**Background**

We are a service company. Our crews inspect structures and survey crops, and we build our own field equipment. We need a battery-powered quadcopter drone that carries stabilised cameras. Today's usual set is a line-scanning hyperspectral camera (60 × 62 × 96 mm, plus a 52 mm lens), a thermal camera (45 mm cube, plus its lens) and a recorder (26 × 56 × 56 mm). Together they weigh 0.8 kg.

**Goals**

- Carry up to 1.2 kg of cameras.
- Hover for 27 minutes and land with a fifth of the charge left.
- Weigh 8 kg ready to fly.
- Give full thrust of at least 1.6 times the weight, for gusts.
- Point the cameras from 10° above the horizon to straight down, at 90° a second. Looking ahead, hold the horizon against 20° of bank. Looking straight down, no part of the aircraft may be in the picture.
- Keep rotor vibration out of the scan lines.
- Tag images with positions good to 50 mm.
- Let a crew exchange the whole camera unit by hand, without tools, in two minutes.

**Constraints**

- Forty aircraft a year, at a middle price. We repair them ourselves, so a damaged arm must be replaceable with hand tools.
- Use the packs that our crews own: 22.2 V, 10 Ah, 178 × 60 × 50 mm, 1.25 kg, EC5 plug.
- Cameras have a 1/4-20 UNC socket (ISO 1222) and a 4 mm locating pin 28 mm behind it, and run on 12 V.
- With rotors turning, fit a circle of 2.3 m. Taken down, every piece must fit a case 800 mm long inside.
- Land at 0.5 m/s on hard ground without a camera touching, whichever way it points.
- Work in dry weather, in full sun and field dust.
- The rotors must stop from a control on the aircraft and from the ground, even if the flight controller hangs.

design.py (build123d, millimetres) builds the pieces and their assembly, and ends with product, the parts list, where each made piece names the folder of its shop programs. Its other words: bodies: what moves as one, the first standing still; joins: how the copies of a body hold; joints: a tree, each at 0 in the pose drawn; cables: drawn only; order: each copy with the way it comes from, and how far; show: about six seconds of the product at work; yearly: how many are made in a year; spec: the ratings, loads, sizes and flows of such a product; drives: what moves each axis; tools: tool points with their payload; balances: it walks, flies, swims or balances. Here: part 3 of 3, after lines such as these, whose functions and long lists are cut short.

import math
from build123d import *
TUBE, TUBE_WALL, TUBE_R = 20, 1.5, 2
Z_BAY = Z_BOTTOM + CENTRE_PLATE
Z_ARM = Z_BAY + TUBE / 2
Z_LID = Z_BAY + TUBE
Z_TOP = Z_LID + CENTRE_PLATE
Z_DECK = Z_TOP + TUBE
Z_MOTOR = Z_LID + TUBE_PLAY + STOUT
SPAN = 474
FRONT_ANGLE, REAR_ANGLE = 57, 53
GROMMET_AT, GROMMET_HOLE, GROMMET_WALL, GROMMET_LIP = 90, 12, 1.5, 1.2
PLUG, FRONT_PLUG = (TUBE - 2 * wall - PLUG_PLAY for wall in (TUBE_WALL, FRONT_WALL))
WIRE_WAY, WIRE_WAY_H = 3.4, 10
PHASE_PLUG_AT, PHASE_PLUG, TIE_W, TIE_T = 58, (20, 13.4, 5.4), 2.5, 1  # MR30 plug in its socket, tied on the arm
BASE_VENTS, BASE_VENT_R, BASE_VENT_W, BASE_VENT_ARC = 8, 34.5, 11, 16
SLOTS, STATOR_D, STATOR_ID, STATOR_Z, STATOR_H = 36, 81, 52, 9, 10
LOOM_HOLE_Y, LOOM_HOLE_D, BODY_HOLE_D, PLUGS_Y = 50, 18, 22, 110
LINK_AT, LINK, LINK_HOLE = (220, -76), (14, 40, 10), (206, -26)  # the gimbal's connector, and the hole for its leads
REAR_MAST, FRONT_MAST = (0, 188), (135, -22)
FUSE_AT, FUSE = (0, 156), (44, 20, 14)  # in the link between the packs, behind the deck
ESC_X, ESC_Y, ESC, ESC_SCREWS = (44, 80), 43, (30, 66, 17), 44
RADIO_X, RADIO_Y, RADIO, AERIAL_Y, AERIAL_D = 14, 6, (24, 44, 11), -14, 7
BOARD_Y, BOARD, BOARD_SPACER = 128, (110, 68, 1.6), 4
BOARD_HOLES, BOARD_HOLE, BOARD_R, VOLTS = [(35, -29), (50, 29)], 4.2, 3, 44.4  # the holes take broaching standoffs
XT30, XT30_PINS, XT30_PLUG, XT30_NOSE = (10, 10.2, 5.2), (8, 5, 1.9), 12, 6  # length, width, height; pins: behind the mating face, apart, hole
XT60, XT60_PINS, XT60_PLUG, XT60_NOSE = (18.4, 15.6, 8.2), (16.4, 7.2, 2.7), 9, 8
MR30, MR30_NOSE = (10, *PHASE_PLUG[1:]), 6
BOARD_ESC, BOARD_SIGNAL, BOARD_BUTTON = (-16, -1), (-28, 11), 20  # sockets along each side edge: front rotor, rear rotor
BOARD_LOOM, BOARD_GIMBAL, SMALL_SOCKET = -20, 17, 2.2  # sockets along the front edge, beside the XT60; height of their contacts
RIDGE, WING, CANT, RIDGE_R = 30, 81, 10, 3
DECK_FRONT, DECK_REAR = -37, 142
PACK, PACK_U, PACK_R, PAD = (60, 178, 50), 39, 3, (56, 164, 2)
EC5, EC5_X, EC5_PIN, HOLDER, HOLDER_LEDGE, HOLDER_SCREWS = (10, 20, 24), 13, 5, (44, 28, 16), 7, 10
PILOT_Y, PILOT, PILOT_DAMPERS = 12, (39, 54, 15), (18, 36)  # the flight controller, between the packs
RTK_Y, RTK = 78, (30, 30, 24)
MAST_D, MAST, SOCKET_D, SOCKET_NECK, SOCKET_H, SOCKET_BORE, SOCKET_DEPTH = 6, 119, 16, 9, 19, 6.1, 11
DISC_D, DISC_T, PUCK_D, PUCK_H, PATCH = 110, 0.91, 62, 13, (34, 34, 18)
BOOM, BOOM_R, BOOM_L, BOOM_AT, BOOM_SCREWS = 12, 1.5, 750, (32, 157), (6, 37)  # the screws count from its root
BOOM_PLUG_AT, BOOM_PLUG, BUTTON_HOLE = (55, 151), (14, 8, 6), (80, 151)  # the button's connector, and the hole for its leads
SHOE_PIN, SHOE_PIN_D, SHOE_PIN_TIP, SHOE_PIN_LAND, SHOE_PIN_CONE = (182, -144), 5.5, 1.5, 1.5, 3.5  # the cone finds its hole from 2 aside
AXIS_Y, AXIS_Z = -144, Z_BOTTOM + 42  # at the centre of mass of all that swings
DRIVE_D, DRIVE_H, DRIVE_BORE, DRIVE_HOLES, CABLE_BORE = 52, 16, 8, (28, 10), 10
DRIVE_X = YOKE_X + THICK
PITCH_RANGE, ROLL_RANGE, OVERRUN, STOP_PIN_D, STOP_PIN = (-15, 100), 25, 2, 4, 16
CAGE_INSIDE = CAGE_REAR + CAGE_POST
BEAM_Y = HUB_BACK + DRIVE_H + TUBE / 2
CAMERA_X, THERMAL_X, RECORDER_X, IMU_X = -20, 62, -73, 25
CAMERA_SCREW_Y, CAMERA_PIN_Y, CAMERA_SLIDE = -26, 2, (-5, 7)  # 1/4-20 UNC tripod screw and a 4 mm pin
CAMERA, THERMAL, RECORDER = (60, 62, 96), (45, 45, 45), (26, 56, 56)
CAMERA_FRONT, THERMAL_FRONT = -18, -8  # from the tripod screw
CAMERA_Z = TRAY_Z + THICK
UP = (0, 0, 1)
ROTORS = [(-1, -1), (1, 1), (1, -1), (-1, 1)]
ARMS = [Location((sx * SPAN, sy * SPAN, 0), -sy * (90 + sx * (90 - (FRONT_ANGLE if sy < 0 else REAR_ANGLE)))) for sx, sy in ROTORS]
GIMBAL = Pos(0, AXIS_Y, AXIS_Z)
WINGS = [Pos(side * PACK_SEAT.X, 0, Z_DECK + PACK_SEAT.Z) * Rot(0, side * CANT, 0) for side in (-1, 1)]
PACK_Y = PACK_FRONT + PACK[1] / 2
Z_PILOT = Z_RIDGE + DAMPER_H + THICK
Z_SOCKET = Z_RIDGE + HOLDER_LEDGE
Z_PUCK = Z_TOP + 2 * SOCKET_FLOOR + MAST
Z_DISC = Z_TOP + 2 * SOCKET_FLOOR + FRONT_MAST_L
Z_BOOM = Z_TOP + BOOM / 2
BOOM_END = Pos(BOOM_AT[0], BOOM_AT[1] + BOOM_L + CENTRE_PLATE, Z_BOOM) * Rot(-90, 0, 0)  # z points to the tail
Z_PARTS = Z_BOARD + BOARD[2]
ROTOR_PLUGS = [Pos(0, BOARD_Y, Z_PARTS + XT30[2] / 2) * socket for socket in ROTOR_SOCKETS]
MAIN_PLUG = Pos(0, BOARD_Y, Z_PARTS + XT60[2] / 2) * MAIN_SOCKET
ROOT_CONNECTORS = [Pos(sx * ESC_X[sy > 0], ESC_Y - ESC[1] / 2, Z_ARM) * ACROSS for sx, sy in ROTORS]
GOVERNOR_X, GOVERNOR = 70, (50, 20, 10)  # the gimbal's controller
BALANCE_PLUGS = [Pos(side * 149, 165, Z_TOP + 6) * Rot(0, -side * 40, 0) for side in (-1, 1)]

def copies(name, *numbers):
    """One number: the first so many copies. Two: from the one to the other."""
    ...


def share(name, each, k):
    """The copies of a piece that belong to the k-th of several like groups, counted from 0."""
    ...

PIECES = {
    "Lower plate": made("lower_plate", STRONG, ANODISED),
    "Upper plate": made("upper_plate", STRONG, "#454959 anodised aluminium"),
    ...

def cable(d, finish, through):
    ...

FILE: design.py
def bends(d, route, place=Location(), radius=3.45):
    """Straight runs between corners, bent at a radius of so many diameters. A name in the route changes the body that it rides on."""
    body, corners = "frame", []
    for item in route:
        if isinstance(item, str):
            body = item
        else:
            corners.append((body, (place * Pos(Vector(item))).position))
    ways = [(b - a).normalized() for (_, a), (_, b) in zip(corners, corners[1:])]
    through = [(*corners[0], ways[0])]
    for (body, corner), before, after in zip(corners[1:], ways, ways[1:]):
        back = radius * d * math.tan(math.radians(before.get_angle(after)) / 2)
        through += [(body, corner - before * back, before), (body, corner + after * back, after)] if back > 0.01 else [(body, corner, after)]
    return [*through, (*corners[-1], ways[-1])]


def lead(d, finish, *route, **how):
    return cable(d, finish, bends(d, route, **how))


def on(place, *point):
    return (place * Pos(*point)).position


def phase_wires(rotor, k):
    """16 AWG: from a coil through the base's vent to the plug on the arm, and from there through the grommet and the arm to the plug in the speed controller."""
    arm, (sx, sy) = ARMS[rotor], ROTORS[rotor]
    angle, run_y, plug = (FRONT_ANGLE, -15, FRONT_PLUG) if sy < 0 else (REAR_ANGLE, -9, PLUG)
    beside, level, way, half = 2.5 * k, Z_ARM + 2.6 * k, -sx * (plug - WIRE_WAY) / 2, PHASE_PLUG[0] / 2
    inside, end = on(arm, 300, way, level), on(ROOT_CONNECTORS[rotor], -MR30[0], 2.6 * k, 0)
    turn = on(arm, 300 + abs(inside.Y - run_y) / math.sin(math.radians(angle)), way, level)
    return [lead(2.4, "black rubber", on(arm, BASE_VENT_R, beside, Z_MOTOR + STATOR_Z - 1.8), on(arm, BASE_VENT_R, beside, Z_LID + 1.8), on(arm, PHASE_PLUG_AT - half, beside, Z_LID + 1.8)),
            lead(2.4, "black rubber", on(arm, PHASE_PLUG_AT + half, beside, Z_LID + 3), on(arm, GROMMET_AT - 5, beside, Z_LID + 8), on(arm, GROMMET_AT + 5.4, beside, Z_ARM),
                 on(arm, GROMMET_AT + 60, beside, Z_ARM), inside, turn, (end.X, run_y, level), end)]


def controller_leads(rotor):
    """A speed controller's plus and minus, 16 AWG, and its signal pair: each loops round to its plug at the board's side."""
    (sx, sy), back, high = ROTORS[rotor], ESC_Y + ESC[1] / 2, Z_LID - 5
    x, signal_y = ESC_X[sy > 0], BOARD_Y + BOARD_SIGNAL[sy > 0]
    leads = []
    for finish, pin in ((RED, -1), ("black rubber", 1)):
        end = on(ROTOR_PLUGS[rotor], XT30_PLUG, pin * XT30_PINS[1] / 2, 0)
        out = pin * sx * XT30_PINS[1] / 2
        loop = [(x + out, back), (x + out, back + 11 - out), (x + 35 + out, back + 11 - out), (x + 35 + out, end.Y)] if sy < 0 else [(x + 9 + out, back), (x + 9 + out, end.Y)]
        leads.append(lead(2.4, finish, *[(sx * u, v, end.Z) for u, v in loop], end))
    loop = [(x + 9, back), (x + 9, back + 8), (x + 26, back + 8)] if sy < 0 else [(x - 5, back), (x - 5, signal_y - 16)]
    return [*leads, lead(1.4, WHITE, *[(sx * u, v, high) for u, v in loop], (sx * loop[-1][0], signal_y, Z_CONTACT), (sx * BOARD[0] / 2, signal_y, Z_CONTACT))]


def pack_leads(side):
    """12 AWG to the EC5 plug, and the balance lead."""
    wing, top, tail = WINGS[side > 0], Z_SOCKET + 2 * EC5[2], PACK_Y + PACK[1] / 2
    leads = []
    for finish, inward, pin, rise in zip((RED, "black rubber")[::side], (24, 18), (EC5_PIN, -EC5_PIN), (0, 5)):
        start, end = on(wing, -side * inward, tail, 28), Vector(side * EC5_X, PLUGS_Y + pin, top)
        leads.append(lead(4, finish, start, start + Vector(0, 14 + rise, 0), (start.X, tail + 14 + rise, top + 12 - 5 * side + rise), end + Vector(0, 0, 18 + rise), end))
    start, plug = on(wing, side * 20, tail, 32), BALANCE_PLUGS[side > 0]
    return [*leads, lead(3, "black rubber", start, start + Vector(0, 16, 0), on(plug, 0, 0, 30), on(plug, 0, 0, 12))]


def main_lead(finish, side):
    """12 AWG: from an EC5 socket forward under the deck, and down through the body grommet to the XT60 plug."""
    end = on(MAIN_PLUG, XT60_PLUG, side * XT60_PINS[1] / 2, 0)
    level, x, y = end.Z + 25, side * EC5_X, PLUGS_Y - EC5_PIN
    return lead(4, finish, (x, y, Z_SOCKET), (x, y, level), (end.X, LOOM_HOLE_Y + 5.5, level), (end.X, LOOM_HOLE_Y + 5.5, end.Z), end, radius=3.1)


def button_leads(finish, k):
    """From the button along a side of the boom, clear of its screws, to the plug; from there through the upper plate to the board."""
    (x, y), half, level = BOOM_PLUG_AT, BOOM_PLUG[0] / 2, Z_TOP + BOOM_PLUG[2] / 2
    row, down = y + 1.1 * k, BUTTON_HOLE[0] + 1.1 * k
    return [lead(1.2, finish, on(BOOM_END, 2 * k, 0, -16), on(BOOM_END, 2 * k, 0, -30), on(BOOM_END, 4.2 * k, Z_BOOM - level, -70), (BOOM_AT[0] + 4.2 * k, row, level), (x - half, row, level)),
            lead(1.2, finish, (x + half, row, level), (down, row, level), (down, row, Z_CONTACT), (BOARD[0] / 2, BOARD_Y + BOARD_BUTTON + k, Z_CONTACT))]


def to_link(k):
    """From above the radios along the bay, behind the gimbal's cross bar, and up through the grommet to the gimbal's connector."""
    (x, y), apart, z = LINK_HOLE, 2.2 * k, Z_LID - 2.5
    hole = (x + 0.75 * apart, y + 0.75 * apart)
    return [(18 + apart, -2 + apart, z), (90, -2 + apart, z), (112, -14 + apart, z), (182, -14 + apart, z), (*hole, z - 7), (*hole, Z_TOP + 7),
            (LINK_AT[0] + apart, y - 18, Z_TOP + 5), (LINK_AT[0] + apart, LINK_AT[1] + LINK[1] / 2, Z_TOP + 5)]


def antenna_lead():
    """Round the ground plane, wound down the mast, and under the deck to the survey receiver."""
    (x, y), r, fall, z = FRONT_MAST, MAST_D / 2 + 1.2, 8, Z_DISC + DISC_T + PATCH[2] / 2
    start = bends(2, [(x, y - PATCH[1] / 2 - 7, z), (x, y - DISC_D / 2 - 7, z), (x, y - DISC_D / 2 - 7, z - 22), (x + r, y - 8, z - 34)])
    turns = [k * math.pi / 2 for k in range(10)]
    wound = [("frame", (x + r * math.cos(a), y + r * math.sin(a), z - 40 - fall * k), Vector(-r * math.sin(a), r * math.cos(a), -2 * fall / math.pi).normalized()) for k, a in enumerate(turns)]
    rest = bends(2, [(x - 7, y + 8, Z_TOP + 24), (x - 15, y + 17, Z_TOP + 2), (50, y + 17, Z_TOP + 2), (RIDGE, -20, Z_DECK - 6), (RIDGE, DECK_FRONT - 10, Z_DECK - 6),
                     (RIDGE, DECK_FRONT - 10, Z_DECK + 10), (RIDGE, RTK_Y, Z_DECK + 10), (RTK[0] / 2, RTK_Y, Z_DECK + 10)])
    return cable(2, "black rubber", start + wound + rest)


RED, WHITE = "#d8302a rubber", "#e8e4e0 rubber"
MOTOR_LEADS = [("black rubber", -1.5), ("black rubber", -0.5), ("black rubber", 0.5), (WHITE, 1.5)]  # three phases and the encoder's cable, side by side
PILOT_BACK, BOARD_FRONT, Z_CONTACT = PILOT_Y + PILOT[1] / 2, BOARD_Y - BOARD[1] / 2, Z_PARTS + SMALL_SOCKET
CAMERA_BACK, Y_CASE = CAMERA_SCREW_Y + CAMERA_FRONT + CAMERA[1], BEAM_Y - TUBE / 2 - 3.5

# Supply rails
#   44.4 V, 50.4 V full; 17 A in hover, 54 A peak on empty packs: two 6S 10 Ah packs in series through the anti-spark EC5 plugs, 12 AWG and an XT60 to
#     the power board's shunts, an XT30 and 16 AWG on to each speed controller. A 60 A fuse in the packs' link guards this feed. Each controller (40 A rated) is set to
#     16 A a phase and 2500 rpm, which is 1.5 N m and at most 13 A from the bus; it takes its signal from the board, and drives one rotor by three
#     16 AWG phase wires with an MR30 plug at each end of the arm (9 A in hover, 16 A peak).
#   5 V, 0.7 A: a 100 V converter behind a fuse of its own, by the loom to the flight controller, which feeds the puck and the control receiver.
#   5 V, 0.4 A: a second such converter and fuse, by the loom and the flight controller's ports to the survey receiver and the telemetry radio.
#   12 V, 2.7 A, 5 A peak: a converter behind a third fuse, through the gimbal connector and the hollow idler to the gimbal controller. That drives the
#     pitch and roll motors (1.9 A peak each), reads their encoders and the inertial sensor, and feeds the cameras and the recorder through the roll motor's shaft.
#   Every lead plugs into the board: the loom, the signal pairs and the button by latching JST GH plugs, the gimbal's supply by a Micro-Fit.
#   Stop: the four motor signals pass a gate on the board. The latching arming button on the tail boom, or from afar the control receiver's switched output, shuts it
#     without the flight controller, and the speed controllers then cut their rotors. The pack plugs isolate.
#   No drive has a brake, and the rotors have no encoders.
CABLES = [
    *[wire for rotor in range(4) for k in (-1, 0, 1) for wire in phase_wires(rotor, k)],
    *[wire for rotor in range(4) for wire in controller_leads(rotor)],
    *pack_leads(-1), *pack_leads(1), main_lead(RED, -1), main_lead("black rubber", 1),
    *[lead(4, RED, (x, PLUGS_Y + EC5_PIN, Z_SOCKET), (x, PLUGS_Y + EC5_PIN, Z_TOP + 5), (x, FUSE_AT[1] - FUSE[1] / 2, Z_TOP + 5), radius=3.1) for x in (-EC5_X, EC5_X)],  # series link, through the fuse
    lead(2.6, "black rubber", (-2, PILOT_BACK, Z_PILOT + 8), (-2, LOOM_HOLE_Y - 1.5, Z_PILOT + 8), (-2, LOOM_HOLE_Y - 1.5, Z_CONTACT), (BOARD_LOOM, 70, Z_CONTACT), (BOARD_LOOM, BOARD_FRONT, Z_CONTACT)),  # loom
    *[lead(1.6, WHITE, (x, PILOT_BACK, Z_PILOT + 5), (x, LOOM_HOLE_Y - 2, Z_PILOT + 5), (x, LOOM_HOLE_Y - 2, Z_BAY + 6), (x, RADIO_Y + RADIO[1] / 2, Z_BAY + 6)) for x in (-6, 6)],
    lead(1.2, WHITE, (BOARD_LOOM - 3, RADIO_Y + RADIO[1] / 2, Z_CONTACT), (BOARD_LOOM - 3, BOARD_FRONT, Z_CONTACT)),  # the receiver's stop, into the loom's plug
    *[lead(1.2, finish, (x, RTK_Y - RTK[1] / 2, Z_PILOT + 6), (x, PILOT_BACK, Z_PILOT + 6)) for finish, x in ((RED, 9), (WHITE, 10.5), ("black rubber", 12))],
    *button_leads(RED, -1), *button_leads("black rubber", 1),
    lead(2, "black rubber", (4, REAR_MAST[1] - 30.7, Z_PUCK + 4), (5, REAR_MAST[1] - 38.5, Z_PUCK + 4), (4, 152, Z_PILOT + 14), (-28, 128, Z_PILOT + 14),
         (-28, PILOT_Y, Z_PILOT + 10), (-PILOT[0] / 2, PILOT_Y, Z_PILOT + 10)),  # puck
    antenna_lead(),
    *[lead(1.6, finish, (BOARD_GIMBAL + x, BOARD_FRONT, Z_CONTACT), (BOARD_GIMBAL + x, BOARD_FRONT - 15, Z_CONTACT), (18 + 2.2 * k, 36, Z_LID - 4), *to_link(k))
      for finish, x, k in ((RED, -1.5, 0), ("black rubber", 1.5, 1))],  # 12 V, 20 AWG
    lead(2, WHITE, (2, PILOT_BACK, Z_PILOT + 8), (2, LOOM_HOLE_Y - 3.5, Z_PILOT + 8), (2, LOOM_HOLE_Y - 3.5, Z_LID - 7), (15.8, 24, Z_LID - 4), *to_link(-1)),  # the gimbal's control
    lead(3, "black rubber", (LINK_AT[0], LINK_AT[1] - LINK[1] / 2 - AXIS_Y, Z_TOP + 5 - AXIS_Z), (LINK_AT[0], 32, Z_TOP + 5 - AXIS_Z), (208, 0, 0), "yoke", (149, 0, 0), (149, 22, 0),
         (146, 42, 13.5), (146, BEAM_Y, 13.5), (GOVERNOR_X + GOVERNOR[0] / 2, BEAM_Y, 13.5), place=GIMBAL),
    *[lead(1.2, finish, "yoke", (-DRIVE_X - 3, 0, 0), (-155, 0, 0), (-155, 22, 0), (-147, 42, 12.6), (-147, BEAM_Y, 12.6), (GOVERNOR_X - GOVERNOR[0] / 2, BEAM_Y, 12.6),
           place=GIMBAL * Pos(0, 0, 1.3 * k)) for finish, k in MOTOR_LEADS],  # pitch motor and its encoder
    *[lead(1.2, finish, "yoke", (0, Y_CASE, DRIVE_D / 2), (0, Y_CASE, 39), (55, BEAM_Y, 39), (55, BEAM_Y, TUBE / 2 + GOVERNOR[2]),
           place=GIMBAL * Pos(0, 1.3 * k, 0)) for finish, k in MOTOR_LEADS],  # roll motor and its encoder
    lead(2.6, "black rubber", "yoke", (52, BEAM_Y + GOVERNOR[1] / 2, 15), (52, BEAM_Y + 21, 15), (-1, BEAM_Y + 21, 0), "cage", (-1, CAMERA_BACK, 0), place=GIMBAL),
    lead(1.4, WHITE, "yoke", (49, BEAM_Y + GOVERNOR[1] / 2, 12), (49, BEAM_Y + 17, 12), (2, BEAM_Y + 17, 0), "cage", (2, CAGE_INSIDE - 1.5, 0), (IMU_X - 4, CAGE_INSIDE - 1.5, -20),
         (IMU_X - 4, CAGE_INSIDE - 1.5, CAMERA_Z + 3), (IMU_X - 4, -9, CAMERA_Z + 3), place=GIMBAL),
    lead(2.6, "black rubber", "cage", (THERMAL_X - THERMAL[0] / 2, 0, CAMERA_Z + 30), (CAMERA_X + CAMERA[0] / 2, 0, CAMERA_Z + 30), place=GIMBAL),
    *[lead(2, finish, "cage", (-38, 6 + k, CAMERA_Z + CAMERA[2]), (-38, 6 + k, 65), (-78 - k, 6 + k, 106), (-104, -24 + k, 100), (-104, -24 + k, CAMERA_Z + 40),
           (RECORDER_X - RECORDER[0] / 2, -24 + k, CAMERA_Z + 40), place=GIMBAL) for finish, k in ((RED, -3), (WHITE, 0), (RED, 3))],
]


def arm_name(k):
    return f"{'Rear' if k % 2 else 'Front'} arm-{k // 2 + 1}"


def liners(k):
    """An arm's two root plugs, its tip plug and its grommet."""
    root, tip, ring = ("Root plug", "Tip plug", "Grommet") if k % 2 else ("Front root plug", "Front tip plug", "Front grommet")
    return share(root, 2, k // 2), f"{tip}-{k // 2 + 1}", f"{ring}-{k // 2 + 1}"


def propeller_name(k):
    return f"{'Clockwise' if k > 1 else 'Anticlockwise'} propeller-{k % 2 + 1}"


def rotor_body(k):
    single = ("Motor shaft", "Motor bell", "Flux ring", "Magnet ring", "Bearing spacer", "Shaft retainer", "Retainer screw", "Propeller washer")
    return [*[f"{name}-{k + 1}" for name in single], propeller_name(k), *share("Bearing inner ring", 2, k), *share("Propeller screw", 4, k)]


def arm_joins(k):
    n, arm, (roots, tip, ring) = k + 1, arm_name(k), liners(k)
    return [*[[name, arm, "glue"] for name in (*roots, tip, f"Motor clamp-{n}")], [ring, arm, "snap"],
            [f"Arm tie-{n}", arm, "tie"], [f"Arm tie-{n}", f"Phase plug-{n}", "tie"],
            [f"Stator-{n}", f"Motor base-{n}", "glue"], [f"Motor bell-{n}", f"Motor shaft-{n}", "press"],
            [f"Flux ring-{n}", f"Motor bell-{n}", "glue"], [f"Magnet ring-{n}", f"Flux ring-{n}", "glue"],
            *[[ring, f"Motor shaft-{n}", "press"] for ring in share("Bearing inner ring", 2, k)],
            *[[ring, f"Motor base-{n}", "press"] for ring in share("Bearing outer ring", 2, k)],  # with retaining compound as well, against the heat
            *[[name, f"Motor shaft-{n}", "glue"] for name in (f"Retainer screw-{n}", *share("Propeller screw", 4, k))]]  # threadlocker that a key undoes


# Every other screw that goes into metal without a lock nut or a patch has the same threadlocker, which is not listed
JOINS = [
    *[join for k in range(4) for join in arm_joins(k)],
    *[[f"Mast socket-{n}", "Rear mast-1" if n % 2 else "Front mast-1", "glue"] for n in range(1, 5)],
    *[[name, "Power board-1", "press"] for name in copies("Board standoff", 4)],
    *[[name, "Power board-1", "solder"] for name in (*copies("Rotor socket", 4), "Main socket-1")],

    # Sprung contacts that a hand pulls apart
    ["Main plug-1", "Main socket-1", "press"], *[[f"Rotor plug-{n}", f"Rotor socket-{n}", "press"] for n in range(1, 5)],
    *[[f"Root connector-{k + 1}", f"Speed controller-{2 * (sy > 0) + (sx > 0) + 1}", "press"] for k, (sx, sy) in enumerate(ROTORS)],

    *[join for n in (1, 2) for join in (
        [f"Grip pad-{n}", "Battery deck-1", "glue"], [f"Stop pad-{n}", "Battery deck-1", "glue"], [f"Power socket-{n}", "Plug holder-1", "glue"],
        [f"Strap-{n}", f"Battery pack-{n}", "tie"], [f"Strap-{n}", "Battery deck-1", "tie"],  # drawn through its buckle and closed by hook and loop
        [f"Pack plug-{n}", f"Power socket-{n}", "press"],  # sprung contacts that a hand pulls apart
        [f"Pitch stop-{n}", f"Corner bar-{n + 1}", "press"], [f"Shoe pin-{n}", f"Gimbal shoe-{n}", "stake"],
        [f"Beam plug-{n}", "Yoke beam-1", "glue"], [f"Beam tie-{n}", "Yoke beam-1", "tie"])],
    *[[f"Shoe nut-{k + 1}", f"Gimbal shoe-{k % 2 + 1}", "press"] for k in range(4)], *[[name, "Cage back-1", "press"] for name in copies("Lift nut", 4)],  # clinched
    ["Roll stop-1", "Yoke beam-1", "press"], ["Idler outer ring-1", "Idler housing-1", "press"], ["Idler inner ring-1", "Idler pin-1", "press"],
    ["Beam bush-1", "Yoke beam-1", "glue"], ["Idler bush-1", "Idler pin-1", "glue"], ["Hub bush-1", "Roll hub-1", "glue"],
    ["Thermal lens-1", "Thermal camera-1", "glue"],  # screwed in and locked by the camera's maker
    ["Boom cap-1", "Tail boom-1", "glue"], ["Boom strip-1", "Upper plate-1", "glue"],

    # Epoxy fills the play of the tabs in their slots
    *[[f"Tower {plate}-{k // 2 + 1}", f"Tower cheek-{k + 1}", "glue"] for plate in ("wall", "grille") for k in range(4)],
    *[["Camera tray-1", plate, "glue"] for plate in ("Front frame-1", "Cage back-1")], *[["Cage roof-1", plate, "glue"] for plate in ("Front frame-1", "Rear frame-1")],

    # Double-sided tape, which peels off for a change
    ["Control receiver-1", "Lower plate-1", "glue"], ["Telemetry radio-1", "Lower plate-1", "glue"],
    ["Flight controller-1", "Controller plate-1", "glue"], ["Survey receiver-1", "Battery deck-1", "glue"],
    ["Boom plug-1", "Upper plate-1", "glue"], ["Pack fuse-1", "Upper plate-1", "glue"],
    ["Gimbal connector-1", "Upper plate-1", "glue"], ["Gimbal controller-1", "Yoke beam-1", "glue"], ["Inertial sensor-1", "Camera tray-1", "glue"],
    *[[name, "Upper plate-1", "glue"] for name in copies("Wing bumper", 4)],

    *[[name, plate, "snap"] for name in copies("Controller damper", 4) for plate in ("Battery deck-1", "Controller plate-1")],
    *[[f"Gimbal damper-{k + 1}", plate, "snap"] for k in range(8) for plate in (f"Gimbal shoe-{k % 2 + 1}", "Gimbal base-1")],
    ["Body grommet-1", "Upper plate-1", "snap"], ["Link grommet-1", "Upper plate-1", "snap"], ["Link grommet-2", "Upper plate-1", "snap"], ["Loom grommet-1", "Battery deck-1", "snap"], ["Tower grommet-1", "Tower wall-2", "snap"],
]


def put(names, way=None, travel=50, **more):
    return {"put": [names] if isinstance(names, str) else names, **({"from": [round(v, 4) for v in way], "travel": travel} if way else {}), **more}


def group(name, *steps):
    return {"group": name, "steps": list(steps)}


DOWN, LEFT, RIGHT, NOSE, TAIL = (0, 0, -1), (1, 0, 0), (-1, 0, 0), (0, -1, 0), (0, 1, 0)

def arm_steps(k):
    """Each rotor is balanced with its propeller to 10 g mm, by putty in the bell. The wires are drawn through the empty tube, before its plugs go in."""
    n, inward, (roots, tip, ring) = k + 1, ARMS[k].x_axis.direction, liners(k)
    lower, upper = zip(share("Bearing outer ring", 2, k), share("Bearing inner ring", 2, k))
    return [
        group(f"rotor {n}", put(f"Motor bell-{n}"), put(f"Motor shaft-{n}", DOWN, 20), put(f"Flux ring-{n}", DOWN, 30), put(f"Magnet ring-{n}", DOWN, 30)),
        group(f"motor {n}", put(f"Motor base-{n}"), put(list(lower), DOWN, 15), put(f"Bearing spacer-{n}", UP, 15), put(list(upper), UP, 15),
              put(f"Stator-{n}", UP, 20), put(f"@rotor {n}", UP, 30), put(f"Shaft retainer-{n}", DOWN, 10), put(f"Retainer screw-{n}", DOWN, 15)),
        group(f"arm {n}", put(arm_name(k)), put(ring, UP, 10), *[put(plug, inward, 100) for plug in roots], put(tip, -inward, 40),
              put(f"Motor clamp-{n}", DOWN, 30), put(f"Cross screw-{n}", DOWN, 15), put(f"Motor plate-{n}", UP, 10), put(f"@motor {n}", UP, 20), put(share("Motor screw", 4, k), DOWN, 40),
              put(f"Phase plug-{n}", UP, 10), put(f"Arm tie-{n}", in_place="tied")),
    ]


def tower_steps(k):
    """Wall and grille are caught between the cheeks."""
    near, far = (TAIL, NOSE) if k == 0 else (NOSE, TAIL)
    screws, bars = share("Tower screw", 8, k), share("Corner bar", 2, k)
    near_bar, far_bar = (f"@stop bar {k + 1}", bars[1]) if k else (bars[0], f"@stop bar {k + 1}")
    return [group(f"stop bar {k + 1}", put(bars[1 - k]), put(f"Pitch stop-{k + 1}", (LEFT, RIGHT)[k], 20)),
            group(f"tower {k + 1}", put(f"Tower cheek-{2 * k + 1}"), put(near_bar, far, 15), put(share("Tower standoff", 2, k), far, 20), put(screws[:4], near, 15),
                  put(f"Tower wall-{k + 1}", far, 70), put(f"Tower grille-{k + 1}", far, 70), put(f"Tower cheek-{2 * k + 2}", far, 10), put(far_bar, DOWN, 15), put(screws[4:], far, 15))]


ORDER = [
    *[step for k in range(4) for step in arm_steps(k)],
    group("lid", put("Upper plate-1"), put("Boom strip-1", DOWN, 10), put(["Body grommet-1", *copies("Link grommet", 2)], UP, 10), put(copies("Wing bumper", 4), UP, 10),
          put(copies("Deck standoff", 6), UP, 10), put(copies("Deck screw", 6), DOWN, 15), put(copies("Mast socket", 2), UP, 10), put(copies("Mast screw", 2), DOWN, 15)),
    group("board", put("Power board-1"), put(copies("Board standoff", 4), DOWN, 10), put([*copies("Rotor socket", 4), "Main socket-1"], UP, 10)),
    *[group(f"front leg {n}", put(f"Leg plate-{n}"), put(f"Front leg-{n}", DOWN, 10), put(f"Leg screw-{n}", UP, 20), put(f"Rubber foot-{n}", DOWN, 15)) for n in (1, 2)],
    group("button", put("Boom cap-1"), put("Arming button-1", NOSE, 30), put("Button nut-1", TAIL, 10)),
    group("boom", put("Tail boom-1"), put("@button", TAIL, 30)),
    group("back", put("Cage back-1"), put(copies("Lift nut", 4), NOSE, 3)),
    group("deck", put("Battery deck-1"), put("Plug holder-1", UP, 10), put(copies("Holder screw", 2), DOWN, 15), put(copies("Power socket", 2), UP, 20),
          put(copies("Grip pad", 2), UP, 60), put(copies("Stop pad", 2), TAIL, 10), put("Loom grommet-1", UP, 10), put(copies("Controller damper", 4), UP, 10)),
    group("cage", put("Rear frame-1"), put(copies("Cage standoff", 5, 8), NOSE, 10), put(copies("Cage screw", 9, 12), TAIL, 15), put(copies("Cage standoff", 4), TAIL, 10),
          put(copies("Cage screw", 5, 8), NOSE, 50), put("@back", TAIL, 10), put(copies("Cage screw", 4), TAIL, 15), put("Trim weight-1", NOSE, 15), put("Trim screw-1", TAIL, 15),
          put("Camera tray-1", NOSE, 90), put("Cage roof-1", NOSE, 45), put("Front frame-1", NOSE, 10), put(copies("Cage screw", 13, 16), NOSE, 15)),
    group("yoke", put("Yoke beam-1"), put("Beam plug-1", RIGHT, 20), put("Beam plug-2", LEFT, 20), put("Gimbal controller-1", UP, 10),
          put(["Roll motor case-1", "Roll motor bell-1"], NOSE, 10), put("Roll stop-1", TAIL, 45), put(copies("Beam screw", 4), TAIL, 30), put("Beam bush-1", TAIL, 30),
          put("Roll hub-1", NOSE, 10), put(copies("Roll screw", 4), NOSE, 15), put("Hub bush-1", NOSE, 10), put(copies("Beam tie", 2), in_place="tied"),
          put("Yoke arm-1", RIGHT, 10), put(copies("Yoke screw", 2), RIGHT, 20), put("Yoke arm-2", LEFT, 10), put(copies("Yoke screw", 3, 4), LEFT, 20),
          put(["Pitch motor case-1", "Pitch motor bell-1"], RIGHT, 10), put(copies("Hub screw", 4), LEFT, 15), put("Idler pin-1", LEFT, 10), put(copies("Hub screw", 5, 8), RIGHT, 15),
          put(["Idler outer ring-1", "Idler inner ring-1"], LEFT, 10), put("Idler bush-1", LEFT, 15), put("Idler housing-1", LEFT, 15)),
    *tower_steps(0), *tower_steps(1),
    *[group(f"shoe {n}", put(f"Gimbal shoe-{n}"), put([f"Shoe nut-{n}", f"Shoe nut-{n + 2}"], UP, 3), put(f"Shoe pin-{n}", DOWN, 10)) for n in (1, 2)],
    group("gimbal", put("@yoke"), put("@tower 1", RIGHT, 30), put(copies("Wall screw", 4), RIGHT, 15), put("@tower 2", LEFT, 30), put("Tower grommet-1", LEFT, 10), put(copies("Wall screw", 5, 8), LEFT, 15),
          put("Gimbal base-1", DOWN, 40), put(copies("Bar screw", 4), DOWN, 15), put(copies("Gimbal damper", 8), DOWN, 10),
          put("@shoe 1", DOWN, 10), put("@shoe 2", DOWN, 10), put("@cage", NOSE, 100), put(copies("Lift screw", 4), TAIL, 50),
          put("Inertial sensor-1", path=[[0, 0, 9], [0, -80, 0]]),
          *[put(unit, path=[[0, 0, 9], [0, -80, 0]]) for unit in ("Hyperspectral camera-1", ["Thermal camera-1", "Thermal lens-1"], "Data recorder-1")], put(copies("Camera screw", 3), DOWN, 20)),

    put("Lower plate-1"), put(copies("Bay standoff", 4), UP, 10), put(copies("Bay screw", 4), DOWN, 15), put(copies("Speed controller", 4), UP, 25), put(copies("Controller screw", 8), DOWN, 15),
    put(["Control receiver-1", "Telemetry radio-1"], UP, 60),
    # The board and the arms are plugged in while the bay is open. Later each plug is pulled through a window of the lower plate:
    # an arm then draws out once its two bolts are out, and the board slides out at the tail
    put("@board", UP, 30), put(copies("Board screw", 4), DOWN, 15), *[put(f"Rotor plug-{k + 1}", place.x_axis.direction, 10) for k, place in enumerate(ROTOR_PLUGS)],
    *[put(f"@arm {n}", UP, 60) for n in range(1, 5)], put(copies("Root connector", 4), NOSE, 10),
    put("@lid", UP, 40), put(copies("Bay screw", 5, 8), UP, 15), put(copies("Arm bolt", 4) + copies("Front arm bolt", 4), UP, 40),
    put("@front leg 1", DOWN, 15), put("@front leg 2", DOWN, 15), put(copies("Arm nut", 8), DOWN, 10),
    put(copies("Leg spacer", 2), TAIL, 30), put(copies("Leg", 2), DOWN, 15), put(copies("Leg bolt", 2), UP, 40), put(copies("Rubber foot", 3, 4), DOWN, 15),
    put("@deck", UP, 40), put(copies("Deck screw", 7, 12), UP, 30), put("Main plug-1", path=[[0, -12, 0], [0, 0, -30]]),  # on the deck's leads, which pass the body grommet with it
    put("Pack fuse-1", UP, 15),  # on the deck's leads too
    put("@boom", UP, 30), put(copies("Boom screw", 2), UP, 30), put("Boom plug-1", UP, 10),
    put("Controller plate-1", UP, 30), put("Flight controller-1", UP, 40), put("Survey receiver-1", UP, 50),
    put(["Rear mast-1", "Front mast-1"], UP, 20), put(copies("Mast socket", 3, 4), UP, 20), put("Navigation puck-1", UP, 15), put("Ground plane-1", UP, 10), put("Patch antenna-1", UP, 15),
    put("@gimbal", path=[[0, 0, SHOE_PIN_LAND + SHOE_PIN_CONE + 0.3], [0, -220, 0]]), put(copies("Thumb screw", 4), DOWN, 15), put("Gimbal connector-1", UP, 10),
    put([propeller_name(k) for k in range(4)], UP, 30), put(copies("Propeller washer", 4), UP, 10), put(copies("Propeller screw", 16), UP, 25),
    *[put(f"Battery pack-{k + 1}", wing.z_axis.direction, 70) for k, wing in enumerate(WINGS)], put(copies("Strap", 2), in_place="threaded"),
    put(copies("Pack plug", 2), UP, 20), put(copies("Balance plug", 2), UP, 100),  # both come on their packs' leads
]

TURNS = (1, 1, -1, -1)  # diagonal rotors turn the same way


def flying(turns, **gimbal):
    return {**{f"rotor {k + 1}": 360 * turns * way for k, way in enumerate(TURNS)}, **gimbal}


product = {
    "name": "Inspection quadcopter",
    "yearly": 40,
    "pieces": PIECES,
    "bodies": {
        "frame": ["Lower plate-1"],
        **{f"rotor {k + 1}": rotor_body(k) for k in range(4)},
        "yoke": ["Yoke beam-1", "Pitch motor case-1", "Idler pin-1", "Idler inner ring-1", "Gimbal controller-1", "Roll motor case-1", "Roll stop-1", "Beam bush-1", "Idler bush-1",
                 *copies("Yoke arm", 2), *copies("Beam plug", 2), *copies("Hub screw", 8), *copies("Yoke screw", 4), *copies("Beam screw", 4), *copies("Beam tie", 2)],
        "cage": ["Cage back-1", "Roll hub-1", "Hub bush-1", "Roll motor bell-1", "Rear frame-1", "Front frame-1", "Cage roof-1", "Camera tray-1", "Hyperspectral camera-1", "Thermal camera-1", "Thermal lens-1",
                 "Data recorder-1", "Inertial sensor-1", "Trim weight-1", "Trim screw-1", *copies("Cage standoff", 8), *copies("Cage screw", 16), *copies("Roll screw", 4), *copies("Camera screw", 3),
                 *copies("Lift screw", 4), *copies("Lift nut", 4)],
    },
    "joins": JOINS,
    "joints": [
        *[{"name": f"rotor {k + 1}", "type": "hinge", "on": "frame", "moves": f"rotor {k + 1}", "at": [sx * SPAN, sy * SPAN, Z_MOTOR + STATOR_Z], "axis": [0, 0, 1]} for k, (sx, sy) in enumerate(ROTORS)],
        # The cage has its full roll at every pitch. Pitch is the outer axis, between the towers: looking straight down, roll keeps the scan line
        # square to the track, and the aircraft's bank is logged with each line and taken out when the map is made
        {"name": "pitch", "type": "hinge", "on": "frame", "moves": "yoke", "at": [0, AXIS_Y, AXIS_Z], "axis": [1, 0, 0], "range": list(PITCH_RANGE)},
        {"name": "roll", "type": "hinge", "on": "yoke", "moves": "cage", "at": [0, AXIS_Y, AXIS_Z], "axis": [0, 1, 0], "range": [-ROLL_RANGE, ROLL_RANGE]},
    ],
    "drives": [
        *[{"joint": f"rotor {n}", "by": [f"Stator-{n}", f"Magnet ring-{n}"], "rated": 0.9, "peak": 1.5, "speed": 15000} for n in range(1, 5)],
        {"joint": "pitch", "by": ["Pitch motor bell-1", "Pitch motor case-1"], "rated": 0.3, "peak": 0.5, "speed": 90},
        {"joint": "roll", "by": ["Roll motor case-1", "Roll motor bell-1"], "rated": 0.3, "peak": 0.5, "speed": 90},
    ],
    # A set of cameras is trimmed to the crossing of the axes: in height on the roll hub, in depth on the tray, sideways by the weight.
    "tools": [{"on": "Camera tray-1", "at": [0, AXIS_Y, AXIS_Z], "payload_kg": 1.2}],
    "balances": True,
    "cables": CABLES,
    "order": ORDER,
    "show": [
        {"move": flying(1), "seconds": 0.7},
        {"move": flying(3, roll=20), "seconds": 0.8, "steady": True},
        {"move": flying(6, roll=-20), "seconds": 1.1, "steady": True},
        {"move": flying(10, roll=0, pitch=90), "seconds": 1.5, "steady": True},
        {"move": flying(12, roll=20), "seconds": 0.8, "steady": True},
        {"move": flying(15, roll=0, pitch=0), "seconds": 1.6},
    ],
    "spec": {
        "grams": 8000,
        "volts": VOLTS,
        "watts": 770,  # in hover, with the cameras
        "run_hours": 0.45,  # on 80% of 444 Wh
        "loads": [{"on": f"Motor base-{n}", "newtons": 42, "way": [0, 0, 1]} for n in (1, 2)],  # a front and a rear rotor's full thrust, in a gust
    },
}
